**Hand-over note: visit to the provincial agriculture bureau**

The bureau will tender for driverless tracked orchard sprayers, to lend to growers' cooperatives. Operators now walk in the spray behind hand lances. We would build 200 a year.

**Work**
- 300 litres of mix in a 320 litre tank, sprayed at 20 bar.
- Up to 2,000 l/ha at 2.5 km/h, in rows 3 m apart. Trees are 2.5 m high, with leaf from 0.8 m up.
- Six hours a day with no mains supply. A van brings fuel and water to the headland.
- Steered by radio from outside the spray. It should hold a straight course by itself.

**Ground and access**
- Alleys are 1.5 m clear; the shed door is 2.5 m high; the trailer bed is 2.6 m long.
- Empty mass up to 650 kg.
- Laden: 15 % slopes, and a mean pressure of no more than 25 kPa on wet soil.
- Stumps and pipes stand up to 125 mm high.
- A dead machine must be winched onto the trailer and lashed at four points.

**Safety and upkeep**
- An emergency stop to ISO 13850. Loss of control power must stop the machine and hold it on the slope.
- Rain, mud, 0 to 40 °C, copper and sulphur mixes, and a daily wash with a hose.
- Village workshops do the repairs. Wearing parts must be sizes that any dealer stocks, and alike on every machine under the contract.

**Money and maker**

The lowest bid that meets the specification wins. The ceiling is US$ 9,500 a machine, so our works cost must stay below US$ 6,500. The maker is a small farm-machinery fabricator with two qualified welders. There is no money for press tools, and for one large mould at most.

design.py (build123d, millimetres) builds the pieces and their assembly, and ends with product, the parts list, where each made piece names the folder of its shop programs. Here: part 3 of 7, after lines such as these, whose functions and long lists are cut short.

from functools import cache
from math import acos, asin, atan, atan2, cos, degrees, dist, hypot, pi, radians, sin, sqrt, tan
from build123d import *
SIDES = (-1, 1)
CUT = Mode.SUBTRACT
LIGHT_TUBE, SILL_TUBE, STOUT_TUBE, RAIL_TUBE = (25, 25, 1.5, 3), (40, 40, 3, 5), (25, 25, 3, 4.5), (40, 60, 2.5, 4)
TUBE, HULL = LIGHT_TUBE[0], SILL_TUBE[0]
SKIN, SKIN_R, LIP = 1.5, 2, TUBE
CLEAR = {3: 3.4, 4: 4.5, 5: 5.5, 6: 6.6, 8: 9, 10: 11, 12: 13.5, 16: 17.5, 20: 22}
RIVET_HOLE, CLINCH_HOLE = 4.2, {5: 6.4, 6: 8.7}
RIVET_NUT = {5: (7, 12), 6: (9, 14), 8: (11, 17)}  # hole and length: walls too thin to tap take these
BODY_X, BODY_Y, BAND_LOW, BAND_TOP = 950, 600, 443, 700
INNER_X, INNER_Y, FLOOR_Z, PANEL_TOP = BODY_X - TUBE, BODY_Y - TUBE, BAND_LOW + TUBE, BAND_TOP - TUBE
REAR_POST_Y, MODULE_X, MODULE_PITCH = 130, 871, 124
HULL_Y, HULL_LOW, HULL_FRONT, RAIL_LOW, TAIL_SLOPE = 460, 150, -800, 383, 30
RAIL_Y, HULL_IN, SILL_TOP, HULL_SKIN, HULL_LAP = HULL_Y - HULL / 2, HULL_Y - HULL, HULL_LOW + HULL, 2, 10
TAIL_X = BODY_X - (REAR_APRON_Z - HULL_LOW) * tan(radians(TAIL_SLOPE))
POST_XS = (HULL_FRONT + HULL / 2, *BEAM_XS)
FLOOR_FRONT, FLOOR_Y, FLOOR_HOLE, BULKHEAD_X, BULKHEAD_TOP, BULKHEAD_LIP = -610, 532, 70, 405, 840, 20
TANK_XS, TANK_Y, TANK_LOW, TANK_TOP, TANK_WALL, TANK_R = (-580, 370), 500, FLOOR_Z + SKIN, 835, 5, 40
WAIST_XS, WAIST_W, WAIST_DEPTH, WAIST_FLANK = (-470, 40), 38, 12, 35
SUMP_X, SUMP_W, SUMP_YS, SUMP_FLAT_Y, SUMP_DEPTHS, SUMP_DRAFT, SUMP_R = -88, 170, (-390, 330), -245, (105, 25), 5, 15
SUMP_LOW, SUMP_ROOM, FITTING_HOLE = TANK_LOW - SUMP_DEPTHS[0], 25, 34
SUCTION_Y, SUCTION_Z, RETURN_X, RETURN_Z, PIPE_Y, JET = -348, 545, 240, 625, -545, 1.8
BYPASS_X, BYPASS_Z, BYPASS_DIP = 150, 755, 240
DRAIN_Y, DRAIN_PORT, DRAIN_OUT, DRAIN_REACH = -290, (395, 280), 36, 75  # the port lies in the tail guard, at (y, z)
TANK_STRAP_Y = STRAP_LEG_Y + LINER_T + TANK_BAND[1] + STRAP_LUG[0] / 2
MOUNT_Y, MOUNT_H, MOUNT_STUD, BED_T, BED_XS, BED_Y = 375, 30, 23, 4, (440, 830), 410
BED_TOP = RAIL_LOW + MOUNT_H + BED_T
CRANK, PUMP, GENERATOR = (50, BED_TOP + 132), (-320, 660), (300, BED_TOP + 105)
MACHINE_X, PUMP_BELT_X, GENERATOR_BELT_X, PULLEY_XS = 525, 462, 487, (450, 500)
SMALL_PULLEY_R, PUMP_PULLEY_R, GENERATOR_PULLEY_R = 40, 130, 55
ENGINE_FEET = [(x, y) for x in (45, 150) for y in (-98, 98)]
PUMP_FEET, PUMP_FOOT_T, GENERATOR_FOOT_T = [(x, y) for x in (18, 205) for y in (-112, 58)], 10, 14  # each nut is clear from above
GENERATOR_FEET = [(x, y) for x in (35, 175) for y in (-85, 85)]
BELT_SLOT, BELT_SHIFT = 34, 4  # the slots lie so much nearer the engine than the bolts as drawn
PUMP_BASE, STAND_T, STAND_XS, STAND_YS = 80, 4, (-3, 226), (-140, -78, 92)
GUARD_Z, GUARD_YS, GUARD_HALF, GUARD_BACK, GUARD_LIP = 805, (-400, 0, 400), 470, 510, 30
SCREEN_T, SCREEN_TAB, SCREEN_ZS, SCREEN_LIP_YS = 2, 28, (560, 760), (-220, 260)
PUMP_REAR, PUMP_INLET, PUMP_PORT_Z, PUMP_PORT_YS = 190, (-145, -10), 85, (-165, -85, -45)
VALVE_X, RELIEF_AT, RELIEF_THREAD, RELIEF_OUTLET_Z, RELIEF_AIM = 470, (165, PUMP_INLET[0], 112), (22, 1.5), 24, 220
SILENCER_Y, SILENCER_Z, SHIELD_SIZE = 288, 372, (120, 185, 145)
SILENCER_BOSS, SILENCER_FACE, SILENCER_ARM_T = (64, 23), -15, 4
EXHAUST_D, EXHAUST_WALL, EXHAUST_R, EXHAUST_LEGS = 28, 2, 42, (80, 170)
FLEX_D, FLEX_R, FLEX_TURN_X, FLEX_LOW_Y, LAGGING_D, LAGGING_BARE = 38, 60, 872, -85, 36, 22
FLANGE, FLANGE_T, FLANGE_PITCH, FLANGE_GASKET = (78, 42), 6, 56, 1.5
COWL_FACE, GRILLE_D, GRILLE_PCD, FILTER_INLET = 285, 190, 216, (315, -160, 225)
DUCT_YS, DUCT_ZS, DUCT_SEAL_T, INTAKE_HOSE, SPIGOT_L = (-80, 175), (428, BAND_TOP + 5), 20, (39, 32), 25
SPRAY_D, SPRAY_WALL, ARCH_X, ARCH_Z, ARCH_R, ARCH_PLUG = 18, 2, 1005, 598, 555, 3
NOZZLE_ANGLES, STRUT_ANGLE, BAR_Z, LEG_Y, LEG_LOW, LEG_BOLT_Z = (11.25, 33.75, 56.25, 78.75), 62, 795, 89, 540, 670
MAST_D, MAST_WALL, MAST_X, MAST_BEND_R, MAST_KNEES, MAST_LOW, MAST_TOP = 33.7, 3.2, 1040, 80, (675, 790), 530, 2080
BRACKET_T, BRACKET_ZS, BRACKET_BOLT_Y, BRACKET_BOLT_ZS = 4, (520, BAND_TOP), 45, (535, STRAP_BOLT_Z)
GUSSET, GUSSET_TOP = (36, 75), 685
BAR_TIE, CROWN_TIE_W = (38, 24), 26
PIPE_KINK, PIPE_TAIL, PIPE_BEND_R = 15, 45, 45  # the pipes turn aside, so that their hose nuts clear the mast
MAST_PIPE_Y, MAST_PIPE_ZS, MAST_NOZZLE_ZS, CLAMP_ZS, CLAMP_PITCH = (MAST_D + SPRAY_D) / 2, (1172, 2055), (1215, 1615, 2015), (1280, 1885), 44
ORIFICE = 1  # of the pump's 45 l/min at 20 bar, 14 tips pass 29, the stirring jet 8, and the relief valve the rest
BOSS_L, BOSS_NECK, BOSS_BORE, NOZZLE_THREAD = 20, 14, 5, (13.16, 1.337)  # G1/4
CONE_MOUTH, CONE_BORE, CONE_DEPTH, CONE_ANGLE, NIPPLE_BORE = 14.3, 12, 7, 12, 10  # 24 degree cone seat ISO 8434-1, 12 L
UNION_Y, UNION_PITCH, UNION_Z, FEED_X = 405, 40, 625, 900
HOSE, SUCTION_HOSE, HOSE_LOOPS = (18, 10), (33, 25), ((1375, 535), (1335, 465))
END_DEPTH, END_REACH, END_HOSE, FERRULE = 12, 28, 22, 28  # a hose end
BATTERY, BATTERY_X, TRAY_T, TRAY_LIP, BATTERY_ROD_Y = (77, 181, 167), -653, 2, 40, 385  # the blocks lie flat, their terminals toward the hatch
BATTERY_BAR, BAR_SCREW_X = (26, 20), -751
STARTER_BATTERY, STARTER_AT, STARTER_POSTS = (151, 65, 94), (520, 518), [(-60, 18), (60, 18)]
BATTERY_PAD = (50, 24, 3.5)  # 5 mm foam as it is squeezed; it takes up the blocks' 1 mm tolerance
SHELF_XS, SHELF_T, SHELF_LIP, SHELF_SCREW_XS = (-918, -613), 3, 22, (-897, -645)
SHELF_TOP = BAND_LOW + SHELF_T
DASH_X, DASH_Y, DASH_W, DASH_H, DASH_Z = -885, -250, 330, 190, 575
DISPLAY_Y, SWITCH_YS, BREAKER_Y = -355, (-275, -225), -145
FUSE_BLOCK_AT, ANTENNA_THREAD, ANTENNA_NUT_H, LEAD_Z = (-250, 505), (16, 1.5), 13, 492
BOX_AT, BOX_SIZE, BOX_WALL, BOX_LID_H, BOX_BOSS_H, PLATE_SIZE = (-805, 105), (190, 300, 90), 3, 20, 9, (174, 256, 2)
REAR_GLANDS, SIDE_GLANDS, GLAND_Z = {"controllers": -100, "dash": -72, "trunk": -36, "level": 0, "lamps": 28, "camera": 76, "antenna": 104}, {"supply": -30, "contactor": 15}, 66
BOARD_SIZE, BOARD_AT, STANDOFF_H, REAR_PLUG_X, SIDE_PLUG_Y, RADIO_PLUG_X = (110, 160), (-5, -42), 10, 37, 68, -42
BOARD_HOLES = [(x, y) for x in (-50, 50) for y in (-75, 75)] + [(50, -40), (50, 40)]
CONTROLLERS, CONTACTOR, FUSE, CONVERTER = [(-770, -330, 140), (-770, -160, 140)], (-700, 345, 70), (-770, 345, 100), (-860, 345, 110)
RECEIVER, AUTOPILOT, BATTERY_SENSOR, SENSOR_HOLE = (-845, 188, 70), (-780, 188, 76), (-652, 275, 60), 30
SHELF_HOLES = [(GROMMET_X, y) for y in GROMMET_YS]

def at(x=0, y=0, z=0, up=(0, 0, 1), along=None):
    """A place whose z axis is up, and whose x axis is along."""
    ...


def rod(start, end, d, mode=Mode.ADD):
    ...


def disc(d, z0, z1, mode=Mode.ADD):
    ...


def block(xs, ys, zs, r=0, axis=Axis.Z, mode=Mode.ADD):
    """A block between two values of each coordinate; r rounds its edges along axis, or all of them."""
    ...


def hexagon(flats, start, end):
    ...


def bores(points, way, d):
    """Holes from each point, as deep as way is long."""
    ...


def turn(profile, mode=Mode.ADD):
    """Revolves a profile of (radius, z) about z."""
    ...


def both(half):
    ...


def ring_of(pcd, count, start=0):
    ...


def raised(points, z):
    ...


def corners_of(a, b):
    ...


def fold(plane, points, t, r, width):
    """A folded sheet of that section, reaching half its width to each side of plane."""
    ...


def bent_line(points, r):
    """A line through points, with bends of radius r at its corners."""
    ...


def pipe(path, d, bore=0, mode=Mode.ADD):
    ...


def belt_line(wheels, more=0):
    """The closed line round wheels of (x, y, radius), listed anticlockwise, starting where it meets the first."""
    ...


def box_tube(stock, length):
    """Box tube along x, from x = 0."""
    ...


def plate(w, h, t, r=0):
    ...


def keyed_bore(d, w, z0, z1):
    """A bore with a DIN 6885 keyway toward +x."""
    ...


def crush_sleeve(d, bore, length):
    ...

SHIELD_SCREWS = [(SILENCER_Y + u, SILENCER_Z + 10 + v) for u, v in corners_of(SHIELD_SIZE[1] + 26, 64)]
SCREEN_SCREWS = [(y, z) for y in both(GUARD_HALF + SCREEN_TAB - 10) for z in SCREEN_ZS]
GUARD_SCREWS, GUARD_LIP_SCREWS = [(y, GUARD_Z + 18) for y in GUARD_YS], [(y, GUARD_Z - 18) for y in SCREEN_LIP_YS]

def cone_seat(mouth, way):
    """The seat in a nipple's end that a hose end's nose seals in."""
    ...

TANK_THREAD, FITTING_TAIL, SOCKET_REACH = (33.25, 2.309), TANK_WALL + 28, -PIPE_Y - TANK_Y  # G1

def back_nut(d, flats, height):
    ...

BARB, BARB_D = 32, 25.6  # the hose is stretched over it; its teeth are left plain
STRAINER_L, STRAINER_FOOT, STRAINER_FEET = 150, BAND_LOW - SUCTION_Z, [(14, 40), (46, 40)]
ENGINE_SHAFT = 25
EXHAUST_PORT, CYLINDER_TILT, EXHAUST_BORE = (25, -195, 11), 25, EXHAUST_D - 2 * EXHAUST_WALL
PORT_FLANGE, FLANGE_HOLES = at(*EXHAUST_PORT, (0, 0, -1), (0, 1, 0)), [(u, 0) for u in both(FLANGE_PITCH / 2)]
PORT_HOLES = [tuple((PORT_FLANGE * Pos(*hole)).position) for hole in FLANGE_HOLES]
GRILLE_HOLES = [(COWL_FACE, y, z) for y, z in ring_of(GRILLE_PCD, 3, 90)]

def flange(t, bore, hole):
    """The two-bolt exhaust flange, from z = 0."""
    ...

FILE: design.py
def make_engine():
    """190F (GX390 pattern), 450 wide, about its crank; x = 0 is the face that the shaft leaves. Seen from the fan, its cylinder leans to the left."""
    base, (port_x, port_y, _), (inlet_x, inlet_y, inlet_z) = BED_TOP - CRANK[1], EXHAUST_PORT, FILTER_INLET
    with BuildPart() as p:
        block((25, 170), both(115), (base, base + 16), 8)
        block((0, 200), both(78), (base + 10, 20), 14, Axis.X)
        rod((0, 0, 0), (200, 0, 0), 165)
        rod((-6, 0, 0), (0, 0, 0), 70)
        rod((200, 0, 15), (COWL_FACE, 0, 15), 280)  # fan cowl
        add(Solid.make_cone(GRILLE_D / 2, GRILLE_D / 2 - 15, 45, Plane((COWL_FACE, 0, 0), z_dir=(1, 0, 0))))  # the fan's grille
        with Locations(at(110, 0, 0, (0, -cos(radians(CYLINDER_TILT)), sin(radians(CYLINDER_TILT))))):
            add(Solid.make_cylinder(48, 215, Plane.XY.offset(60)))
            for k in range(15):
                block(both(62), both(55), (95 + 12 * k, 99 + 12 * k), 12)
            block(both(45), both(38), (270, 311), 10)  # rocker cover
            block((60, 170), both(55), (100, 190), 12)  # the cowl's mouth, which blows through the fins
        block((15, 280), (-148, 152), (185, 300), 25, None)  # fuel tank
        rod((150, 40, 295), (150, 40, 314), 62)
        for x in (40, 180):
            block((x, x + 12), (-30, 50), (60, 190))
        pipe(bent_line([(150, -215, 100), (260, -215, 100), (260, -215, 170)], 30), 44)  # carburettor
        block((200, 340), (-290, inlet_y), (165, 290), 15, Axis.X)  # air filter
        rod(FILTER_INLET, (inlet_x, inlet_y + SPIGOT_L, inlet_z), INTAKE_HOSE[1])
        rod((75, 112, 62), (205, 112, 62), 66)  # starter motor
        pipe(bent_line([(70, port_y, 91), (port_x, port_y, 91), EXHAUST_PORT], 25), 38)  # cast exhaust elbow
        add(PORT_FLANGE * flange(-14, EXHAUST_BORE, 8))
        bores([EXHAUST_PORT], (0, 0, 30), EXHAUST_BORE)
        bores(PORT_HOLES, (0, 0, 14), 8)
        bores(GRILLE_HOLES, (-12, 0, 0), 6)
        bores([FILTER_INLET], (0, SPIGOT_L, 0), INTAKE_HOSE[1] - 4)
        bores([(x, y, base) for x, y in ENGINE_FEET], (0, 0, 16), 10)
        rod((-6, 0, 0), (230, 0, 0), 35.1, CUT)
        rod((39.9, 0, 0), (160.1, 0, 0), 124, CUT)
    return p.part


def output_shaft(journal, length):
    """A machine's shaft along x, with a 25 mm end and its 8 x 7 key."""
    x0, x1 = (x - MACHINE_X for x in PULLEY_XS)
    with BuildPart() as p:
        rod((x1, 0, 0), (length, 0, 0), journal)
        rod((x0 + 1, 0, 0), (x1, 0, 0), ENGINE_SHAFT - 0.02)
        block((x0 + 5, x1 - 5), (0, ENGINE_SHAFT / 2 + 3), both(4))
        rod((x0, 0, 0), (x0 + 25, 0, 0), 8, CUT)
    return p.part


def make_crankshaft():
    with BuildPart() as p:
        add(output_shaft(35, 228))
        rod((40, 0, 0), (160, 0, 0), 120)
        block((85, 115), (-70, 20), both(70), mode=CUT)
    return p.part


def make_generator_case():
    base = BED_TOP - GENERATOR[1]
    with BuildPart() as p:
        rod((0, 0, 0), (215, 0, 0), 140)
        for x in range(60, 160, 16):
            rod((x, 0, 0), (x + 6, 0, 0), 160)
        for x in (20, 160):
            block((x, x + 30), both(102), (base, base + GENERATOR_FOOT_T))
            block((x, x + 30), both(50), (base, -40))
        block((150, 205), both(30), (60, 100), 4)  # terminal box
        bores(raised(GENERATOR_FEET, base), (0, 0, GENERATOR_FOOT_T), CLEAR[8])
        rod((0, 0, 0), (205, 0, 0), 30.1, CUT)
        rod((29.9, 0, 0), (180.1, 0, 0), 91, CUT)
    return p.part


def make_generator_rotor():
    with BuildPart() as p:
        add(output_shaft(30, 203))
        rod((30, 0, 0), (180, 0, 0), 90)
    return p.part


BELT_TOP, BELT_FOOT, BELT_H, GROOVE_DEPTH = 13, 7, 9, 14  # section XPA


def groove(r, z):
    flank = (BELT_TOP - BELT_FOOT) / 2 / BELT_H
    foot = BELT_TOP / 2 - flank * GROOVE_DEPTH
    return [(r, z - BELT_TOP / 2), (r - GROOVE_DEPTH, z - foot), (r - GROOVE_DEPTH, z + foot), (r, z + BELT_TOP / 2)]


PULLEY_L, PUMP_GROOVE, GENERATOR_GROOVE = PULLEY_XS[1] - PULLEY_XS[0], PUMP_BELT_X - PULLEY_XS[0], GENERATOR_BELT_X - PULLEY_XS[0]


def pulley(front):
    r, bore = GENERATOR_PULLEY_R, ENGINE_SHAFT / 2
    with BuildPart() as p:
        turn([(bore, 0.5), (bore + 0.5, 0), *front, (r, GENERATOR_GROOVE - 10), *groove(r, GENERATOR_GROOVE), (r, PULLEY_L - 1), (r - 1, PULLEY_L), (bore + 0.5, PULLEY_L), (bore, PULLEY_L - 0.5)])
        keyed_bore(ENGINE_SHAFT, 8, 0, PULLEY_L)
    return p.part


def make_engine_pulley():
    r = SMALL_PULLEY_R
    return pulley([(r - 1, 0), (r, 1), *groove(r, PUMP_GROOVE), (r, GENERATOR_GROOVE - 10)])


def make_generator_pulley():
    return pulley([(23, 0), (24, 1), (24, GENERATOR_GROOVE - 10)])


def make_pulley_washer():
    with BuildPart() as p:
        disc(38, 0, 4)
        disc(CLEAR[8], 0, 4, CUT)
    return p.part


def v_belt(wheels):
    """Lying in the plane of x = 0, with its back level with the pulleys' rims."""
    with BuildPart() as p:
        for depth, half in ((BELT_H, BELT_FOOT / 2), (BELT_H / 2, (BELT_TOP + BELT_FOOT) / 4)):
            extrude(Plane.YZ * Face(Wire(belt_line(wheels)), [Wire(belt_line(wheels, -depth))]), amount=half, both=True)
    return p.part


def make_pump_belt():
    return v_belt([(*CRANK, SMALL_PULLEY_R), (*PUMP, PUMP_PULLEY_R)])


def make_generator_belt():
    return v_belt([(*CRANK, GENERATOR_PULLEY_R), (*GENERATOR, GENERATOR_PULLEY_R)])


NIPPLE_L, HOSE_THREAD = 14, (18, 1.5)


def make_pump():
    """Triplex plunger pump about its crank, with an air chamber. Its manifold feeds the stirring jet, both valve blocks and the relief valve."""
    (in_y, in_z), head = PUMP_INLET, PUMP_INLET[0]
    with BuildPart() as p:
        (x0, y0), (x1, y1) = PUMP_FEET[0], PUMP_FEET[-1]
        for xs, ys in (((x0 - 14, x0 + 14), (y0 - 14, y1 + 14)), ((x1 - 14, x1 + 14), (y0 - 14, y1 + 14)), ((x0, x1), (-55, 45))):
            block(xs, ys, (-PUMP_BASE, PUMP_FOOT_T - PUMP_BASE), 6)
        block((32, 168), (-45, 40), (-PUMP_BASE, -20))
        block((0, PUMP_REAR), (-70, 40), (-42, 52), 20, Axis.X)
        rod((100, 0, 50), (100, 0, 70), 30)  # oil filler
        for x in (55, 100, 145):
            rod((x, -60, -10), (x, head, -10), 36)  # plunger barrels
            hexagon(27, (x, head - 24, -10), (x, head - 36, -10))  # valve caps
        block((25, PUMP_REAR), (head - 25, head + 25), (in_z - 20, 30), 6, Axis.X)
        block((140, PUMP_REAR), (PUMP_PORT_YS[0] - 16, PUMP_PORT_YS[-1] + 16), (PUMP_PORT_Z - 18, PUMP_PORT_Z + 18), 4, Axis.X)
        rod((165, head, 20), RELIEF_AT, 34)
        rod((70, head, 20), (70, head, 60), 26)  # air chamber
        block((40, 100), (head - 30, head + 30), (55, 165), 26, None)
        rod((PUMP_REAR, in_y, in_z), (PUMP_REAR + BARB, in_y, in_z), BARB_D)
        for y in PUMP_PORT_YS:
            rod((PUMP_REAR, y, PUMP_PORT_Z), (PUMP_REAR + NIPPLE_L, y, PUMP_PORT_Z), HOSE_THREAD[0])
        rod((-20, 0, 0), (0, 0, 0), 96)  # the clutch's coil
        # waterways; the plungers and their valves are left out
        rod((45, in_y, in_z), (PUMP_REAR + BARB, in_y, in_z), 20, CUT)
        rod((165, head, in_z), RELIEF_AT, 14, CUT)
        bores([RELIEF_AT], (0, 0, -15), RELIEF_THREAD[0])
        rod((165, PUMP_PORT_YS[0] - 8, PUMP_PORT_Z), (165, PUMP_PORT_YS[-1] + 8, PUMP_PORT_Z), 16, CUT)
        bores([(165, y, PUMP_PORT_Z) for y in PUMP_PORT_YS], (60, 0, 0), 8)
        for y in PUMP_PORT_YS:
            cone_seat((PUMP_REAR + NIPPLE_L, y, PUMP_PORT_Z), (-1, 0, 0))
        bores(raised(PUMP_FEET, -PUMP_BASE), (0, 0, PUMP_FOOT_T), CLEAR[8])
        rod((-20, 0, 0), (180, 0, 0), 25.1, CUT)
        rod((29.9, 0, 0), (170.1, 0, 0), 62, CUT)
    return p.part


def make_relief_valve():
    """Sets the spray's pressure; what nozzles and jet don't take goes freely back to the tank from its own outlet, along x."""
    outlet = (0, 0, RELIEF_OUTLET_Z), (30 + BARB, 0, RELIEF_OUTLET_Z)
    with BuildPart() as p:
        disc(RELIEF_THREAD[0], -13, 0)
        hexagon(36, (0, 0, 0), (0, 0, 10))
        disc(34, 10, 40)
        hexagon(46, (0, 0, 40), (0, 0, 56))
        rod(*outlet, BARB_D)
        rod(*outlet, 20, CUT)
        disc(14, -13, RELIEF_OUTLET_Z + 12, CUT)  # poppet and spring are left out
    return p.part


def make_pump_crank():
    """The crank with its clutch pulley, along z from the pulleys' front face."""
    r, face = PUMP_PULLEY_R, MACHINE_X - PULLEY_XS[0]
    with BuildPart() as p:
        turn([(0, 0), (48, 0), (48, 10), (r - 19, 10), (r - 19, 2), (r, 2), *groove(r, PUMP_GROOVE), (r, 22), (r - 19, 22), (r - 19, 14), (50, 14), (50, face - 21), (12.5, face - 21),
              (12.5, face + 30), (30, face + 30), (30, face + 170), (12.5, face + 170), (12.5, face + 178), (0, face + 178)])
        bores(ring_of(164, 6), (0, 0, 22), 50)
    return p.part


def make_belt_guard():
    """The lid over both belts, which comes off to change them; x = 0 is the bulkhead."""
    reach = GUARD_BACK - BULKHEAD_X - SKIN
    with BuildPart() as p:
        fold(Plane.XZ, [(0, GUARD_Z + 32), (0, GUARD_Z), (reach, GUARD_Z), (reach, GUARD_Z - GUARD_LIP)], SKIN, SKIN_R, 2 * GUARD_HALF)
        bores([(0, y, z) for y, z in GUARD_SCREWS], (SKIN, 0, 0), CLEAR[6])
        bores([(reach, y, z) for y, z in GUARD_LIP_SCREWS], (SKIN, 0, 0), CLEAR[6])
    return p.part


def make_belt_screen():
    """Walls the belts in behind and at both ends, and is dropped over the three shafts; x = 0 is the bulkhead."""
    reach, half, tab = GUARD_BACK - BULKHEAD_X - SKIN - SCREEN_T, GUARD_HALF - SCREEN_T, GUARD_HALF + SCREEN_TAB
    low, ends, top = BED_TOP + 11, TANK_LOW + 2.5, GUARD_Z - 3
    travel = BELT_SLOT - CLEAR[8]
    with BuildPart() as p:
        fold(Plane.XY.offset((low + top) / 2), [(0, tab), (0, half), (reach, half), (reach, -half), (0, -half), (0, -tab)], SCREEN_T, SCREEN_T, top - low)
        for side in SIDES:
            block((0, GUARD_BACK), (side * (BED_Y - 5), side * tab), (low, ends), mode=CUT)
        with BuildSketch(Plane.YZ.offset(reach)):
            for y, z, w in ((PUMP[0] + BELT_SHIFT, PUMP[1], 112 + travel), (*CRANK, 56), (GENERATOR[0] - BELT_SHIFT, GENERATOR[1], 50 + travel)):
                with Locations((y, z - 150)):
                    SlotCenterToCenter(300, w, rotation=90)
            with Locations(GUARD_LIP_SCREWS):
                Circle(CLINCH_HOLE[6] / 2)
        extrude(amount=SCREEN_T, mode=CUT)
        bores([(0, y, z) for y, z in SCREEN_SCREWS], (SCREEN_T, 0, 0), CLEAR[6])
    return p.part


def hose(points, size, r):
    """A hose through points, built from its first."""
    with BuildPart() as p:
        pipe(bent_line([Vector(q) - Vector(points[0]) for q in points], r), *size)
    return p.part


EXHAUST_START = (MACHINE_X + EXHAUST_PORT[0], CRANK[0] + EXHAUST_PORT[1], CRANK[1] + EXHAUST_PORT[2] - FLANGE_GASKET)
EXHAUST_END = (BODY_X + SILENCER_FACE - FLANGE_GASKET, SILENCER_Y, SILENCER_Z)
EXHAUST_WAY = [(0, 0, 0), (0, 0, EXHAUST_LEGS[0]), (EXHAUST_LEGS[1], 0, EXHAUST_LEGS[0])]
EXHAUST_PIPES = [at(*EXHAUST_START, (0, 0, -1), (1, 0, 0)), at(*EXHAUST_END, (-1, 0, 0), (0, -1, 0))]
FLEX_START, FLEX_END = ((place * Pos(*EXHAUST_WAY[-1])).position for place in EXHAUST_PIPES)
FLEX_WAY = [tuple(FLEX_START), (FLEX_TURN_X, FLEX_START.Y, FLEX_START.Z), (FLEX_END.X, FLEX_LOW_Y, FLEX_END.Z), tuple(FLEX_END)]


def make_exhaust_pipe():
    """An elbow from its flange: one at the engine, one at the silencer."""
    return hose(EXHAUST_WAY, (EXHAUST_D, EXHAUST_BORE), EXHAUST_R)


def make_exhaust_flex():
    """Corrugated hose between the elbows: its two bends take up their growth and the engine's shake."""
    return hose(FLEX_WAY, (FLEX_D, EXHAUST_BORE), FLEX_R)


def make_exhaust_sleeve():
    """Lags an elbow, and leaves its flange's bolts and its weld bare."""
    with BuildPart() as p:
        pipe(bent_line([(0, 0, LAGGING_BARE), EXHAUST_WAY[1], (EXHAUST_LEGS[1] - 8, 0, EXHAUST_LEGS[0])], EXHAUST_R), LAGGING_D, EXHAUST_D - 0.2)
    return p.part


def make_exhaust_flange():
    return flange(FLANGE_T, EXHAUST_D + 0.3, CLEAR[8])


def make_exhaust_gasket():
    return flange(-FLANGE_GASKET, EXHAUST_BORE + 1, CLEAR[8])


SILENCER_TAB = 21


def make_silencer_arm():
    """Welded over the bed's rear corner, which is its origin; it arches over the exhaust, and its tab takes one of the silencer's bolts."""
    t, reach, z = SILENCER_ARM_T, BODY_X + SILENCER_FACE - BED_XS[1], SILENCER_Z + SILENCER_BOSS[1] - BED_TOP
    with BuildPart() as p:
        fold(Plane.XY, [(-50, 0), (reach, 0), (reach, SILENCER_TAB + 13)], t, t, 100)
        with BuildSketch(Plane.XZ):
            Polygon((-50, 0), (0, 0), (0, -20), (45, -20), (reach - 25, z - 20), (reach, z - 20), (reach, z + 20), (reach - 20, z + 20), (30, 24), (0, 24), (-50, 10), align=None)
        extrude(amount=50, both=True, mode=Mode.INTERSECT)
        bores([(reach, SILENCER_TAB, z)], (-t, 0, 0), CLEAR[8])
    return p.part


SILENCER_BOSSES = [(u, SILENCER_BOSS[1], SILENCER_FACE) for u in both(SILENCER_BOSS[0])]


def make_silencer():
    """z = 0 is the apron's outer face; the inlet flange and the two bosses reach through it."""
    with BuildPart() as p:
        block(both(80), both(58), (18, 102), 30, Axis.X)
        for boss in SILENCER_BOSSES:
            rod(boss, (*boss[:2], 22), 20)
        add(Pos(0, 0, SILENCER_FACE) * flange(10, EXHAUST_BORE, 8))
        disc(EXHAUST_D, SILENCER_FACE, 20)
        rod((-45, -40, 60), (-45, -80, 60), 28)  # tail pipe, at the end away from the drain valve
        block(both(78), both(56), (20, 100), 28, Axis.X, CUT)
        disc(EXHAUST_BORE, SILENCER_FACE, 22, CUT)
        rod((-45, -40, 60), (-45, -80, 60), 25, CUT)
        bores(SILENCER_BOSSES, (0, 0, 17), 8)
    return p.part

def make_heat_shield():
    depth, w, h = SHIELD_SIZE
    with BuildPart() as p:
        fold(Plane.XZ, [(-w / 2 - 24, 0), (SKIN - w / 2, 0), (SKIN - w / 2, depth), (w / 2 - SKIN, depth), (w / 2 - SKIN, 0), (w / 2 + 24, 0)], SKIN, SKIN_R, h)
        bores([(y - SILENCER_Y, z - SILENCER_Z, 0) for y, z in SHIELD_SCREWS], (0, 0, SKIN), CLEAR[5])
        with BuildSketch(Plane.XY.offset(depth)):
            with GridLocations(50, 24, 3, 5):
                SlotOverall(26, 5)
        extrude(amount=SKIN, mode=CUT)
    return p.part


def make_shield_top():
    depth, w, h = SHIELD_SIZE
    with BuildPart() as p:
        add(plate(w, depth - 4, SKIN, 4))
        with BuildSketch():
            with GridLocations(22, 0, 7, 1):
                SlotOverall(80, 8, rotation=90)
        extrude(amount=SKIN, mode=CUT)
    return p.part


DUCT_XS, SPIGOT_AT = (MACHINE_X + COWL_FACE, INNER_X - DUCT_SEAL_T), (MACHINE_X + FILTER_INLET[0], DUCT_YS[0] + 45, DUCT_ZS[1])
DUCT_SCREWS, AIR_GAP_Y = [(CRANK[0] + y, CRANK[1] + z) for _, y, z in GRILLE_HOLES], REAR_POST_Y - TUBE
INTAKE_WAY = [(SPIGOT_AT[0], CRANK[0] + FILTER_INLET[1] + 3, CRANK[1] + FILTER_INLET[2]), (*SPIGOT_AT[:2], CRANK[1] + FILTER_INLET[2]), (*SPIGOT_AT[:2], SPIGOT_AT[2] + 3)]


def make_air_duct():
    """The duct's front and sides, screwed to the fan's cowl round the grille."""
    (x0, x1), (y0, y1), (z0, z1) = DUCT_XS, DUCT_YS, DUCT_ZS
    with BuildPart() as p:
        fold(Plane.XY.offset((z0 + z1) / 2), [(x1 - SKIN, y1), (x0, y1), (x0, y0), (x1 - SKIN, y0)], SKIN, SKIN_R, z1 - z0)
        block((x0 - 10, x1 - SKIN), DUCT_YS, (z0 + SKIN, z1 - SKIN), SKIN_R + 1, Axis.Y, Mode.INTERSECT)
        bores([(x0, *CRANK)], (SKIN, 0, 0), GRILLE_D + 2)
        bores([(x0, *screw) for screw in DUCT_SCREWS], (SKIN, 0, 0), CLEAR[6])
    return p.part


def make_duct_face():
    """The duct's back, top and bottom; the back reaches across the whole opening."""
    (x0, x1), (y0, y1), (z0, z1) = DUCT_XS, DUCT_YS, DUCT_ZS
    with BuildPart() as p:
        fold(Plane.XZ.offset((REAR_POST_Y - y1) / 2), [(x0, z0), (x1, z0), (x1, z1), (x0, z1)], SKIN, SKIN_R, REAR_POST_Y + y1)
        block((x0, x1 - 12), (-REAR_POST_Y, y0), DUCT_ZS, mode=CUT)
        block((x1 - SKIN, x1), (y0 + 4, AIR_GAP_Y), (FLOOR_Z, PANEL_TOP - 5), 5, Axis.X, CUT)
        bores([(x1, y, z) for y, z in DUCT_SCREWS if y > AIR_GAP_Y], (-SKIN, 0, 0), 14)  # for the key
        bores([SPIGOT_AT], (0, 0, -SKIN), INTAKE_HOSE[1] - 2 * SKIN)
    return p.part


def make_duct_spigot():
    return crush_sleeve(INTAKE_HOSE[1], INTAKE_HOSE[1] - 2 * SKIN, SPIGOT_L)


def make_duct_seal():
    """30 mm foam, drawn as the rear frame squeezes it; it lets the engine shake. The antenna's lead passes in its notch."""
    xs = (DUCT_XS[1], INNER_X + 0.3)
    with BuildPart() as p:
        block(xs, both(REAR_POST_Y), (BAND_LOW, BAND_TOP), 5, Axis.X)
        block(xs, both(AIR_GAP_Y), (FLOOR_Z, PANEL_TOP), 5, Axis.X, CUT)
        block((INNER_X - 7, xs[1]), (-REAR_POST_Y, -AIR_GAP_Y), (LEAD_Z - 3.5, LEAD_Z + 3.5), mode=CUT)
    return p.part


def make_intake_hose():
    """Stretched 0.4 over its spigots."""
    return hose(INTAKE_WAY, (INTAKE_HOSE[0], INTAKE_HOSE[1] - 0.4), 40)


# ---------------------------------------------------------------- spray frame

SPRAY_R, SPRAY_BORE = SPRAY_D / 2, SPRAY_D - 2 * SPRAY_WALL
ARCH_CENTRE_Y = ARCH_PLUG / 2


def on_arch(angle, side=1):
    return side * (ARCH_CENTRE_Y + ARCH_R * cos(radians(angle))), ARCH_Z + ARCH_R * sin(radians(angle))


def make_arch_half():
    """A quarter circle about z, with a hole for each nozzle boss."""
    with BuildPart() as p:
        with BuildSketch(Plane.XZ), Locations((ARCH_R, 0)):
            Circle(SPRAY_R)
            Circle(SPRAY_BORE / 2, mode=CUT)
        revolve(axis=Axis.Z, revolution_arc=90)
        bores([(ARCH_R * cos(radians(a)), ARCH_R * sin(radians(a)), 0) for a in NOZZLE_ANGLES], (0, 0, SPRAY_D), BOSS_BORE)
    return p.part


def make_pipe_plug():
    """Closes a mast pipe's top, and parts the two halves of the arch."""
    with BuildPart() as p:
        disc(SPRAY_D, 0, ARCH_PLUG)
    return p.part


PIPE_NIPPLE_L = 22


def make_pipe_nipple():
    with BuildPart() as p:
        turn([(NIPPLE_BORE / 2, -4), (6.8, -4), (6.8, 0), (SPRAY_R, 0), (SPRAY_R, PIPE_NIPPLE_L - 1), (SPRAY_R - 1, PIPE_NIPPLE_L), (NIPPLE_BORE / 2, PIPE_NIPPLE_L)])
        cone_seat((0, 0, PIPE_NIPPLE_L), (0, 0, -1))
    return p.part


def make_nozzle_boss():
    """Its neck is saddled to the pipe, which runs along y with its crown at z = 0."""
    core, tapped, bore, neck = 5.9, 11, BOSS_BORE / 2, BOSS_NECK / 2
    with BuildPart() as p:
        turn([(bore, -2.5), (neck, -2.5), (neck, 3), (SPRAY_R, 5), (SPRAY_R, BOSS_L), (NOZZLE_THREAD[0] / 2, BOSS_L), (NOZZLE_THREAD[0] / 2, BOSS_L - tapped),
              (core, BOSS_L - tapped), (core, BOSS_L - tapped - 4), (bore, BOSS_L - tapped - 5.2)])
        rod((0, -SPRAY_R, -SPRAY_R), (0, SPRAY_R, -SPRAY_R), SPRAY_D + 0.2, CUT)
    return p.part


def spray_tube(length):
    with BuildPart() as p:
        with BuildSketch():
            Circle(SPRAY_R)
            Circle(SPRAY_BORE / 2, mode=CUT)
        extrude(amount=length)
    return p.part


NOTCH_LEAD = 5


def notched_tube(length, slants):
    """A tube along z between the axes of the two that it meets; each end is notched for its mate, slanted about y, or left square."""
    ends = [0 if slants[0] is None else NOTCH_LEAD, length - (0 if slants[1] is None else NOTCH_LEAD)]
    with BuildPart() as p:
        with Locations((0, 0, ends[0] - 10)):
            add(spray_tube(ends[1] - ends[0] + 20))
        for z, way, slant in zip((0, length), (1, -1), slants):
            a = radians(slant or 0)
            along, square = Vector(cos(a), 0, sin(a)), Vector(-sin(a), 0, cos(a)) * way
            split(bisect_by=Plane(Vector(0, 0, z) + square * (0 if slant is None else NOTCH_LEAD), z_dir=square))
            if slant is not None:
                rod(Vector(0, 0, z) - along * 30, Vector(0, 0, z) + along * 30, SPRAY_D + 0.2, CUT)
    return p.part


BAR_ANGLE = degrees(atan2(BAR_Z - ARCH_Z, sqrt(ARCH_R**2 - (BAR_Z - ARCH_Z) ** 2)))
BAR_HALF = on_arch(BAR_ANGLE)[0]
STRUT_FOOT = ARCH_CENTRE_Y + (BAR_Z - ARCH_Z) / tan(radians(STRUT_ANGLE))
ARCH_STRUT_L = dist((STRUT_FOOT, BAR_Z), on_arch(STRUT_ANGLE))


def make_arch_bar():
    return notched_tube(2 * BAR_HALF, (BAR_ANGLE, -BAR_ANGLE))


def make_arch_strut():
    return notched_tube(ARCH_STRUT_L, (90 - STRUT_ANGLE, 0))


def make_arch_leg():
    with BuildPart() as p:
        add(notched_tube(BAR_Z - LEG_LOW, (None, 0)))
        bores([(-SPRAY_R, 0, LEG_BOLT_Z - LEG_LOW)], (SPRAY_D, 0, 0), CLEAR[6])
    return p.part


MAST_FOOT_X = BODY_X + BRACKET_T + MAST_D / 2
MAST_WAY = [(MAST_FOOT_X, 0, MAST_LOW), (MAST_FOOT_X, 0, MAST_KNEES[0]), (MAST_X, 0, MAST_KNEES[1]), (MAST_X, 0, MAST_TOP)]


def make_mast():
    return hose(MAST_WAY, (MAST_D, MAST_D - 2 * MAST_WALL), MAST_BEND_R)


def tube_cap(d, wall):
    """A rubber plug, squeezed 0.4 in the tube's bore."""
    grip = d / 2 - wall + 0.2
    with BuildPart() as p:
        turn([(0, -14), (grip - 1, -14), (grip, -12), (grip, 0), (d / 2, 0), (d / 2 - 2, 4), (0, 5)])
    return p.part


def make_mast_cap():
    """Closes the mast's foot round the antenna's lead."""
    with BuildPart() as p:
        add(tube_cap(MAST_D, MAST_WALL))
        disc(6.5, -14, 5, CUT)
    return p.part


def make_mast_top():
    """Closes the mast under the antenna's nut."""
    return crush_sleeve(MAST_D - MAST_WALL, CLEAR[16], BRACKET_T)


def make_leg_cap():
    return tube_cap(SPRAY_D, SPRAY_WALL)


def make_mast_bracket():
    half, reach = LEG_Y - SPRAY_R, ARCH_X + 15 - BODY_X
    with BuildPart() as p:
        fold(Plane.XY.offset(sum(BRACKET_ZS) / 2), [(reach, half), (0, half), (0, -half), (reach, -half)], BRACKET_T, BRACKET_T, BRACKET_ZS[1] - BRACKET_ZS[0])
        bores([(0, y, z) for y in both(BRACKET_BOLT_Y) for z in BRACKET_BOLT_ZS], (BRACKET_T, 0, 0), CLEAR[10])
        bores([(ARCH_X - BODY_X, -half, LEG_BOLT_Z)], (0, 2 * half, 0), CLEAR[6])
    return p.part


def make_mast_gusset():
    """Lies against the mast's side; z = 0 is its top, x = 0 the bracket."""
    reach, h = GUSSET
    with BuildPart() as p:
        with BuildSketch(Plane.XZ):
            Polygon((0, 0), (reach, 0), (reach, -8), (8, -h), (0, -h), align=None)
        extrude(amount=BRACKET_T / 2, both=True)
    return p.part


def make_bar_tie():
    """Saddled on the arch's bar, whose axis is y, and lying against the mast's flank."""
    reach, h = BAR_TIE
    with BuildPart() as p:
        block((2, reach), both(BRACKET_T / 2), both(h / 2), 2, Axis.Y)
        rod((0, -BRACKET_T, 0), (0, BRACKET_T, 0), SPRAY_D + 0.2, CUT)
    return p.part


def make_crown_tie():
    """Saddled on the mast, whose axis is z, and reaching to the arch's crown."""
    with BuildPart() as p:
        block((ARCH_X + SPRAY_R - MAST_X, -12), both(CROWN_TIE_W / 2), both(BRACKET_T / 2))
        disc(MAST_D + 0.2, *both(BRACKET_T), CUT)
    return p.part


TAIL_WAY = Vector(sin(radians(PIPE_KINK)), 0, -cos(radians(PIPE_KINK)))


def make_mast_pipe():
    """Its kink lies on the origin."""
    with BuildPart() as p:
        pipe(bent_line([(0, 0, MAST_PIPE_ZS[1] - MAST_PIPE_ZS[0]), (0, 0, 0), TAIL_WAY * PIPE_TAIL], PIPE_BEND_R), SPRAY_D, SPRAY_BORE)
        bores([(0, 0, z - MAST_PIPE_ZS[0]) for z in MAST_NOZZLE_ZS], (SPRAY_D, 0, 0), BOSS_BORE)
    return p.part


CLAMP_FOOT, CLAMP_T = 6, 2


def make_pipe_clamp():
    """A vee that lies on the pipe, whose axis is y. Two bolts draw a pair together, and squeeze both pipes against the mast."""
    apex, half = SPRAY_R / cos(radians(30)), CLAMP_PITCH / 2
    run = (apex - CLAMP_FOOT) / tan(radians(30))
    with BuildPart() as p:
        fold(Plane.XZ, [(-half - 10, CLAMP_FOOT), (-run, CLAMP_FOOT), (0, apex), (run, CLAMP_FOOT), (half + 10, CLAMP_FOOT)], CLAMP_T, 2, 20)
        with BuildSketch():
            SlotOverall(CLAMP_PITCH + 18, 20)
            with Locations([(u, 0) for u in both(half)]):
                Circle(CLEAR[6] / 2, mode=CUT)
        extrude(amount=SPRAY_D, mode=Mode.INTERSECT)
    return p.part


SWIVEL_Z = 33


def make_nozzle_stem():
    """G1/4 stem; z = 0 seats on the boss."""
    with BuildPart() as p:
        hexagon(17, (0, 0, 0), (0, 0, 9))
        turn([(0, -9), (NOZZLE_THREAD[0] / 2, -9), (NOZZLE_THREAD[0] / 2, 0), (7, 9), (7, 17), (9, 19), (9, SWIVEL_Z - 10.05), (6, SWIVEL_Z - 10.05), (6, SWIVEL_Z + 10.05), (0, SWIVEL_Z + 10.05)])
        hexagon(14, (0, 0, SWIVEL_Z + 10.05), (0, 0, SWIVEL_Z + 16))
        disc(5, -9, SWIVEL_Z + 3, CUT)
        rod((0, 0, SWIVEL_Z), (7, 0, SWIVEL_Z), 4, CUT)
    return p.part


def make_nozzle_head():
    """Swivels about z; it sprays along x."""
    with BuildPart() as p:
        turn([(0, SWIVEL_Z - 10), (10, SWIVEL_Z - 10), (11.5, SWIVEL_Z - 4), (11.5, SWIVEL_Z + 4), (10, SWIVEL_Z + 10), (0, SWIVEL_Z + 10)])
        rod((0, 0, SWIVEL_Z), (44, 0, SWIVEL_Z), 15)
        hexagon(17, (24, 0, SWIVEL_Z), (34, 0, SWIVEL_Z))
        disc(12.1, 0, 60, CUT)
        disc(16, SWIVEL_Z - 2.5, SWIVEL_Z + 2.5, CUT)
        rod((0, 0, SWIVEL_Z), (44, 0, SWIVEL_Z), 4, CUT)
    return p.part


def make_nozzle_tip():
    with BuildPart() as p:
        hexagon(17, (0, 0, -6), (0, 0, 8))
        turn([(0, 8), (7.5, 8), (5, 14), (0, 14)])
        turn([(0, -6), (7.5, -6), (7.5, 0), (2, 0), (2, 11), (ORIFICE / 2, 12), (ORIFICE / 2, 14), (0, 14)], CUT)
    return p.part


def ferrule():
    """Crimped round a hose that starts at z = 0 and runs up."""
    r, inner = HOSE[0] / 2, HOSE[1] / 2
    with BuildPart() as p:
        turn([(0, -3), (r + 1, -3), (r + 2, -1), (r + 2, FERRULE), (r, FERRULE), (r, 0), (inner, 0), (inner, 22), (0, 22)])
    return p.part


def swivel_nut():
    """M18 x 1.5, its mouth at z = 0, round the nose that carries the O-ring."""
    nose = 5
    with BuildPart() as p:
        hexagon(22, (0, 0, 0), (0, 0, 16))
        disc(HOSE_THREAD[0], 0, END_DEPTH, CUT)
        turn([(0, END_DEPTH), (CONE_MOUTH / 2, END_DEPTH), (CONE_MOUTH / 2 - nose * tan(radians(CONE_ANGLE)), END_DEPTH - nose), (0, END_DEPTH - nose)])
    return p.part


def make_hose_end():
    with BuildPart() as p:
        add(swivel_nut())
        disc(14, 16, END_HOSE)
        add(Pos(0, 0, END_HOSE) * ferrule())
        disc(7.5, 0, 60, CUT)
    return p.part


def make_hose_elbow():
    """The hose leaves along x."""
    with BuildPart() as p:
        add(swivel_nut())
        pipe(bent_line([(0, 0, 14), (0, 0, END_REACH), (END_HOSE, 0, END_REACH)], 11), 12)
        add(at(END_HOSE, 0, END_REACH, (1, 0, 0)) * ferrule())
        pipe(bent_line([(0, 0, 0), (0, 0, END_REACH), (END_HOSE + 24, 0, END_REACH)], 11), 7.5, mode=CUT)
    return p.part


UNION_L, FEED_TOP = 30, 22


def make_valve_block():
    """Two solenoid valves; x = 0 is the rear panel's inner face, and the outlets pass through it."""
    feed = FEED_X - BODY_X + SKIN
    with BuildPart() as p:
        block((feed - 18, 0), both(42), (-18, FEED_TOP), 3, Axis.X)
        rod((feed, 0, 0), (feed, 0, FEED_TOP + NIPPLE_L), HOSE_THREAD[0])
        for u in both(UNION_PITCH / 2):
            rod((0, u, 0), (UNION_L, u, 0), HOSE_THREAD[0])
            block((feed - 12, feed + 24), (u - 18, u + 18), (-68, -18), 6)  # coil
        bores([(feed, u, 0) for u in both(UNION_PITCH / 2)], (100, 0, 0), 8)
        rod((feed, -26, 0), (feed, 26, 0), 12, CUT)
        rod((feed, 0, 0), (feed, 0, 60), 8, CUT)
        cone_seat((feed, 0, FEED_TOP + NIPPLE_L), (0, 0, -1))
        for u in both(UNION_PITCH / 2):
            cone_seat((UNION_L, u, 0), (-1, 0, 0))
    return p.part


UNION_MOUTH = BODY_X - SKIN + UNION_L - END_DEPTH
PORT_MOUTH = MACHINE_X + PUMP_REAR + NIPPLE_L - END_DEPTH
FEED_MOUTH = UNION_Z + FEED_TOP + NIPPLE_L - END_DEPTH
ARCH_MOUTH, MAST_MOUTH = ARCH_Z - PIPE_NIPPLE_L + END_DEPTH, PIPE_TAIL + PIPE_NIPPLE_L - END_DEPTH
PORTS = [(PUMP[0] + y, PUMP[1] + PUMP_PORT_Z) for y in PUMP_PORT_YS]


def arch_hose_way(side):
    y, foot, z = side * (UNION_Y + UNION_PITCH / 2), on_arch(0, side)[0], ARCH_MOUTH - END_REACH
    return [(UNION_MOUTH + END_HOSE, y, UNION_Z), (1165, y, UNION_Z), (1165, foot, z), (ARCH_X + END_HOSE, foot, z)]


def pipe_tail(side, length):
    return tuple(Vector(MAST_X, side * MAST_PIPE_Y, MAST_PIPE_ZS[0]) + TAIL_WAY * length)


def mast_hose_way(side):
    y = side * (UNION_Y - UNION_PITCH / 2)
    reach, low = HOSE_LOOPS[side > 0]
    slack = [(1090, y, UNION_Z), (reach, side * 275, low), (1190, side * 160, 625), (1085, side * 65, 860)]
    return [(UNION_MOUTH + END_HOSE, y, UNION_Z), *slack, pipe_tail(side, 150), pipe_tail(side, MAST_MOUTH + END_HOSE)]


LEFT_FEED_WAY = [(PORT_MOUTH + END_HOSE, *PORTS[1]), (FEED_X, *PORTS[1]), (FEED_X, -UNION_Y, FEED_MOUTH + END_HOSE)]
RIGHT_FEED_WAY = [(PORT_MOUTH + END_HOSE, *PORTS[2]), (FEED_X, *PORTS[2]), (FEED_X, UNION_Y, PORTS[2][1]), (FEED_X, UNION_Y, FEED_MOUTH + END_HOSE)]
RECESS_Y = SKIN + 2.5 + HOSE[0] / 2 - BODY_Y  # the return hose passes the strainer inside the side panel, and leaves its cap free
RETURN_WAY = [(PORT_MOUTH + END_HOSE, *PORTS[0]), (835, *PORTS[0]), (835, RECESS_Y, RETURN_Z), (440, RECESS_Y, RETURN_Z), (350, PIPE_Y, RETURN_Z), (RETURN_X + END_HOSE, PIPE_Y, RETURN_Z)]
TANK_HOSE_WAY = [(SUMP_X + 30, PIPE_Y, SUCTION_Z), (VALVE_X, PIPE_Y, SUCTION_Z)]
RELIEF_OUT, RELIEF_WAY = Vector(MACHINE_X, *PUMP) + Vector(RELIEF_AT) + Vector(0, 0, RELIEF_OUTLET_Z), Vector(cos(radians(RELIEF_AIM)), sin(radians(RELIEF_AIM)))
BYPASS_KNEE = RELIEF_OUT + RELIEF_WAY * 95
BYPASS_WAY = [tuple(RELIEF_OUT + RELIEF_WAY * 30), tuple(BYPASS_KNEE), (500, BYPASS_KNEE.Y, BYPASS_KNEE.Z), (430, PIPE_Y, 780), (300, PIPE_Y, BYPASS_Z), (BYPASS_X + 30, PIPE_Y, BYPASS_Z)]
TAIL_UP, TAIL_OUT = (sin(radians(TAIL_SLOPE)), 0, cos(radians(TAIL_SLOPE))), (cos(radians(TAIL_SLOPE)), 0, -sin(radians(TAIL_SLOPE)))
DRAIN_WALL = at(TAIL_X + (DRAIN_PORT[1] - HULL_LOW) * tan(radians(TAIL_SLOPE)), *DRAIN_PORT, TAIL_OUT, (0, 1, 0))
DRAIN_ELBOW = DRAIN_WALL * Rot(0, 180, 0) * Pos(0, 0, SOCKET_REACH)
DRAIN_Z, DRAIN_END = SUMP_LOW - SOCKET_REACH, DRAIN_ELBOW.position
HANGER_DROP = RAIL_LOW - HULL - DRAIN_END.Z
DRAIN_HOSE_WAY = [(SUMP_X + 30, DRAIN_Y, DRAIN_Z), (60, DRAIN_Y, DRAIN_Z), (380, 0, DRAIN_END.Z), (DRAIN_END.X, 0, DRAIN_END.Z), (DRAIN_END.X, DRAIN_END.Y - 30, DRAIN_END.Z)]
PUMP_IN = (PUMP[0] + PUMP_INLET[0], PUMP[1] + PUMP_INLET[1])
PUMP_HOSE_WAY = [(VALVE_X + STRAINER_L, PIPE_Y, SUCTION_Z), (815, PIPE_Y, SUCTION_Z), (815, *PUMP_IN), (MACHINE_X + PUMP_REAR, *PUMP_IN)]


def make_left_arch_hose():
    return hose(arch_hose_way(-1), HOSE, 68)


def make_right_arch_hose():
    return hose(arch_hose_way(1), HOSE, 68)


def make_left_mast_hose():
    return hose(mast_hose_way(-1), HOSE, 60)


def make_right_mast_hose():
    return hose(mast_hose_way(1), HOSE, 60)


def make_left_feed_hose():
    return hose(LEFT_FEED_WAY, HOSE, 45)


def make_right_feed_hose():
    return hose(RIGHT_FEED_WAY, HOSE, 45)


def make_return_hose():
    return hose(RETURN_WAY, HOSE, 55)


def make_tank_hose():
    return hose(TANK_HOSE_WAY, SUCTION_HOSE, 65)


def make_pump_hose():
    return hose(PUMP_HOSE_WAY, SUCTION_HOSE, 65)


def make_drain_hose():
    return hose(DRAIN_HOSE_WAY, SUCTION_HOSE, 70)


def make_bypass_hose():
    return hose(BYPASS_WAY, SUCTION_HOSE, 80)


# ---------------------------------------------------------------- electrics

TRAY_TOP, TRAY_W, TRAY_BACK = SILL_TOP + TRAY_T, BATTERY[2] + 1, BATTERY[2] / 2 + BATTERY_PAD[2]
BATTERY_YS = [(k - 1.5) * (BATTERY[1] + 0.5) for k in range(4)]
BAR_SCREWS = [(BAR_SCREW_X, y) for y in BATTERY_YS]
TERMINAL_X, TERMINAL_Y, TERMINAL_H = 27, 72, 8


def battery(size, terminal):
    with BuildPart() as p:
        block(both(size[0] / 2), both(size[1] / 2), (0, size[2]), 3, None)
        for x, y in terminal:
            rod((x, y, size[2]), (x, y, size[2] + TERMINAL_H), 12)
    return p.part


def make_battery():
    return battery(BATTERY, [(TERMINAL_X, y) for y in both(TERMINAL_Y)])


def make_starter_battery():
    return battery(STARTER_BATTERY, STARTER_POSTS)


def make_battery_tray():
    """Its open front lies on the nose's cross member, so that the blocks slide straight out of the hatch."""
    half, nose = TRAY_W / 2, POST_XS[0] - BATTERY_X
    with BuildPart() as p:
        fold(Plane.XZ, [(nose, 0), (TRAY_BACK + TRAY_T, 0), (TRAY_BACK + TRAY_T, TRAY_LIP)], TRAY_T, TRAY_T, 2 * HULL_Y - 20)
        for side in SIDES:  # round the nose posts
            block((nose, nose + HULL / 2 + 2), (side * (HULL_IN - 2), side * HULL_Y), (0, TRAY_T), mode=CUT)
        for y in BATTERY_YS:  # drains
            block(both(half - 30), (y - 65, y + 65), (0, TRAY_T), 15, mode=CUT)
        bores([(0, y) for y in both(BATTERY_ROD_Y)] + [(x - BATTERY_X, y) for x, y in BAR_SCREWS], (0, 0, TRAY_T), RIVET_NUT[6][0])
    return p.part


def make_battery_bar():
    """Screwed to the tray before the blocks, which lie against x = 0."""
    foot, h = BATTERY_BAR
    with BuildPart() as p:
        fold(Plane.XZ, [(-foot, 0), (0, 0), (0, h)], TRAY_T, TRAY_T, 2 * BATTERY_YS[-1] + 60)
        bores([(x - BATTERY_X + TRAY_W / 2, y) for x, y in BAR_SCREWS], (0, 0, TRAY_T), CLEAR[6])
    return p.part


def make_battery_stop():
    return plate(60, 30, 3, 3)


def make_battery_pad():
    """Stuck on at z = 0, and pressing on the block below."""
    length, w, t = BATTERY_PAD
    with BuildPart() as p:
        block(both(length / 2), both(w / 2), (-t - 0.3, 0))
    return p.part


def make_battery_clamp():
    with BuildPart() as p:
        add(box_tube(LIGHT_TUBE, 2 * BATTERY_ROD_Y + 30))
        bores([(15 + k * 2 * BATTERY_ROD_Y, 0, -TUBE / 2) for k in (0, 1)], (0, 0, TUBE), CLEAR[6])
    return p.part


STARTER_HALF, STARTER_SCREW = STARTER_BATTERY[1] / 2 + 0.5, STARTER_BATTERY[1] / 2 + 13.5


def make_starter_strap():
    """Lies across the battery's middle, far from both posts."""
    half, h = STARTER_HALF, STARTER_BATTERY[2] + BATTERY_PAD[2]
    with BuildPart() as p:
        fold(Plane.YZ, [(-STARTER_SCREW - 9, 0), (-half, 0), (-half, h), (half, h), (half, 0), (STARTER_SCREW + 9, 0)], SKIN, SKIN_R, 25)
        bores([(0, v, 0) for v in both(STARTER_SCREW)], (0, 0, SKIN), CLEAR[6])
    return p.part


STRAINER_SCREWS = [(VALVE_X + x, PIPE_Y + y) for x, y in STRAINER_FEET]
STARTER_SCREWS = [(STARTER_AT[0], STARTER_AT[1] + v) for v in both(STARTER_SCREW)]


def mudguard(side, screws):
    """Lies under the bearers and the side rail, against the main rail."""
    with BuildPart() as p:
        with BuildSketch():
            with Locations((0, side * (HULL_Y + INNER_Y + 10) / 2)):
                Rectangle(2 * INNER_X - 20, INNER_Y + 10 - HULL_Y)
            with Locations(screws):
                Circle(CLINCH_HOLE[6] / 2, mode=CUT)
            with Locations([(x, side * TANK_STRAP_Y) for x in WAIST_XS]):
                Circle(CLEAR[10] / 2, mode=CUT)
        extrude(amount=-SKIN)
    return p.part


def make_left_mudguard():
    return mudguard(-1, STRAINER_SCREWS)


def make_right_mudguard():
    return mudguard(1, STARTER_SCREWS)


def unit_screws(unit):
    x, y, pitch = unit
    return [(x, y + v) for v in both(pitch / 2)]


BOX_EARS, PLATE_SCREWS, LID_SCREWS = corners_of(120, BOX_SIZE[1] + 20), corners_of(150, 230), corners_of(BOX_SIZE[0] - 16, BOX_SIZE[1] - 16)
BOX_SCREWS = [(BOX_AT[0] + u, BOX_AT[1] + v) for u, v in BOX_EARS]
SHELF_SCREWS = [(x, y) for x in SHELF_SCREW_XS for y in both(RAIL_Y)]
UNIT_SCREWS = [s for unit in (*CONTROLLERS, CONTACTOR, FUSE, CONVERTER, BATTERY_SENSOR) for s in unit_screws(unit)]
RADIO_SCREWS = unit_screws(RECEIVER) + unit_screws(AUTOPILOT)


def make_shelf():
    """Spans the main rails; both long edges are folded up."""
    x0, x1 = SHELF_XS
    with BuildPart() as p:
        fold(Plane.XZ, [(x0, SHELF_LIP), (x0, 0), (x1, 0), (x1, SHELF_LIP)], SHELF_T, SHELF_T, 2 * HULL_Y - 10)
        bores(SHELF_SCREWS, (0, 0, SHELF_T), CLEAR[6])
        bores(SHELF_HOLES, (0, 0, SHELF_T), GROMMET_D)
        bores(UNIT_SCREWS + BOX_SCREWS, (0, 0, SHELF_T), RIVET_NUT[5][0])
        bores([BATTERY_SENSOR[:2]], (0, 0, SHELF_T), SENSOR_HOLE)
    return p.part


GROMMET_D = 46


def make_grommet():
    r = GROMMET_D / 2
    with BuildPart() as p:
        turn([(r - 3, -1.5), (r + 0.7, -1.5), (r + 0.7, 0), (r, 0), (r, SHELF_T), (r + 3, SHELF_T), (r + 3, SHELF_T + 2), (r - 3, SHELF_T + 2)])
    return p.part


DISPLAY, BREAKER = (72, 40), (38, 47)
DASH_SCREWS = [(DISPLAY_Y + u, DASH_Z) for u in both(44)] + [(BREAKER_Y, DASH_Z + v) for v in both(34)] + [(FUSE_BLOCK_AT[0] + u, FUSE_BLOCK_AT[1]) for u in both(44)]


def make_dash():
    """The control panel behind the doors; x = 0 is its face, z = 0 the shelf."""
    with BuildPart() as p:
        fold(Plane.XZ.offset(-DASH_Y), [(0, DASH_H), (0, 0), (28, 0)], 2, 2, DASH_W)
        with BuildSketch(Plane.YZ), Locations((0, DASH_Z - SHELF_TOP)):
            for y, size in ((DISPLAY_Y, DISPLAY), (BREAKER_Y, BREAKER)):
                with Locations((y, 0)):
                    RectangleRounded(*size, 1)
            with Locations((FUSE_BLOCK_AT[0], FUSE_BLOCK_AT[1] - DASH_Z)):
                RectangleRounded(*DISPLAY, 1)
            with Locations([(y, 0) for y in SWITCH_YS]):
                Circle(10.25)
            with Locations([(y, z - DASH_Z) for y, z in DASH_SCREWS]):
                Circle(CLEAR[4] / 2)
        extrude(amount=2, mode=CUT)
    return p.part


def make_display():
    """Screwed on from behind the dash, whose back is z = 0."""
    with BuildPart() as p:
        block(both(52), both(26), (-24, 0), 3)
        block(both(DISPLAY[0] / 2 - 0.5), both(DISPLAY[1] / 2 - 0.5), (0, 4), 1)
        bores([(u, 0, 0) for u in both(44)], (0, 0, -10), 4)
    return p.part


def make_fuse_block():
    """Mounted like the display; its three blades pull out toward the doors."""
    with BuildPart() as p:
        add(make_display())
        for u in (-20, 0, 20):
            block((u - 2.5, u + 2.5), both(9.5), (4, 12), 1)
    return p.part


def make_antenna():
    """Stands on the mast's top, in sight from all sides; its lead runs down inside the mast."""
    with BuildPart() as p:
        hexagon(24, (0, 0, 0), (0, 0, 10))
        turn([(0, -11), (ANTENNA_THREAD[0] / 2, -11), (ANTENNA_THREAD[0] / 2, 0), (10, 10), (10, 30), (6, 45), (4, 160), (0, 162)])
    return p.part


def make_antenna_nut():
    return back_nut(ANTENNA_THREAD[0], 24, ANTENNA_NUT_H)


def make_breaker():
    with BuildPart() as p:
        block(both(18), both(42), (-50, 0))
        block(both(18), both(22.5), (0, 16))
        block(both(16), (2, 10), (16, 28), 2, Axis.X)  # its toggle, on
        bores([(0, v, 0) for v in both(34)], (0, 0, -10), 4)
    return p.part


def make_push_switch():
    with BuildPart() as p:
        turn([(0, -32), (7, -32), (7, -20), (10, -20), (10, 0), (12.5, 0), (11, 2), (8, 2), (8, 3), (0, 3)])
    return p.part


BOARD_POSTS = [(BOARD_AT[0] + u, BOARD_AT[1] + v) for u, v in BOARD_HOLES]
PLATE_TOP, TRUNK_THREAD = BOX_BOSS_H + PLATE_SIZE[2], (25, 1.5)
GLAND_SEATS = {name: at(BOX_SIZE[0] / 2, y, GLAND_Z, (1, 0, 0), (0, 0, 1)) for name, y in REAR_GLANDS.items()} | {name: at(x, BOX_SIZE[1] / 2, GLAND_Z, (0, 1, 0)) for name, x in SIDE_GLANDS.items()}


def box_room(more=0):
    """The sealed room in plan, or what lies more outside it; the lid's screws stand beyond it, in the corners."""
    length, w = (size - 2 * BOX_WALL + 2 * more for size in BOX_SIZE[:2])
    with BuildSketch() as room:
        Rectangle(length, w - 28)
        Rectangle(length - 28, w)
        fillet(room.vertices(), 3)
    return room.sketch


def box_seal():
    return box_room(2.25) - box_room(0.75)


def make_control_box():
    length, w, h = BOX_SIZE
    with BuildPart() as p:
        add(plate(length, w, h, 8))
        extrude(Pos(0, 0, BOX_WALL) * box_room(), amount=h, mode=CUT)
        extrude(Pos(0, 0, h) * box_seal(), amount=-1.5, mode=CUT)
        for x, y in BOX_EARS:
            block((x - 10, x + 10), (y - 11, y + 11), (0, 3), 2)
        for x, y in PLATE_SCREWS:
            rod((x, y, 0), (x, y, BOX_BOSS_H), 12)
        bores(BOX_EARS, (0, 0, 3), CLEAR[5])
        bores(raised(PLATE_SCREWS, BOX_BOSS_H), (0, 0, -7), 4)
        bores(raised(LID_SCREWS, h), (0, 0, -14), 4)
        for name, seat in GLAND_SEATS.items():
            bores([seat.position], Plane(seat).z_dir * -BOX_WALL, (TRUNK_THREAD[0] if name == "trunk" else 16) + 0.2)
    return p.part


def make_box_gasket():
    """It stands 0.5 proud of its groove."""
    with BuildPart() as p:
        extrude(box_seal(), amount=2)
    return p.part


def make_control_box_lid():
    with BuildPart() as p:
        add(plate(*BOX_SIZE[:2], BOX_LID_H, 8))
        extrude(box_room(), amount=BOX_LID_H - BOX_WALL, mode=CUT)
        bores(LID_SCREWS, (0, 0, BOX_LID_H), CLEAR[4])
    return p.part


def make_mounting_plate():
    """Carries the board, the receiver and the autopilot, so that no screw passes through the box's floor."""
    t = PLATE_SIZE[2]
    with BuildPart() as p:
        add(plate(*PLATE_SIZE, 6))
        bores(PLATE_SCREWS, (0, 0, t), CLEAR[4])
        bores([(x - BOX_AT[0], y - BOX_AT[1]) for x, y in RADIO_SCREWS], (0, 0, t), CLINCH_HOLE[5])
        bores(BOARD_POSTS, (0, 0, t), 4.2)
    return p.part


def make_trunk_gland():
    r = TRUNK_THREAD[0] / 2
    with BuildPart() as p:
        hexagon(29, (0, 0, 0), (0, 0, 4))
        turn([(0, -9), (r, -9), (r, 7), (15.5, 7), (15.5, 24), (11, 31), (0, 31)])
        disc(15, -9, 31, CUT)
    return p.part


def make_trunk_gland_nut():
    return back_nut(TRUNK_THREAD[0], 30, 6)


def make_control_board():
    with BuildPart() as p:
        add(plate(*BOARD_SIZE, 1.6))
        bores(BOARD_HOLES, (0, 0, 1.6), 3.2)
    return p.part
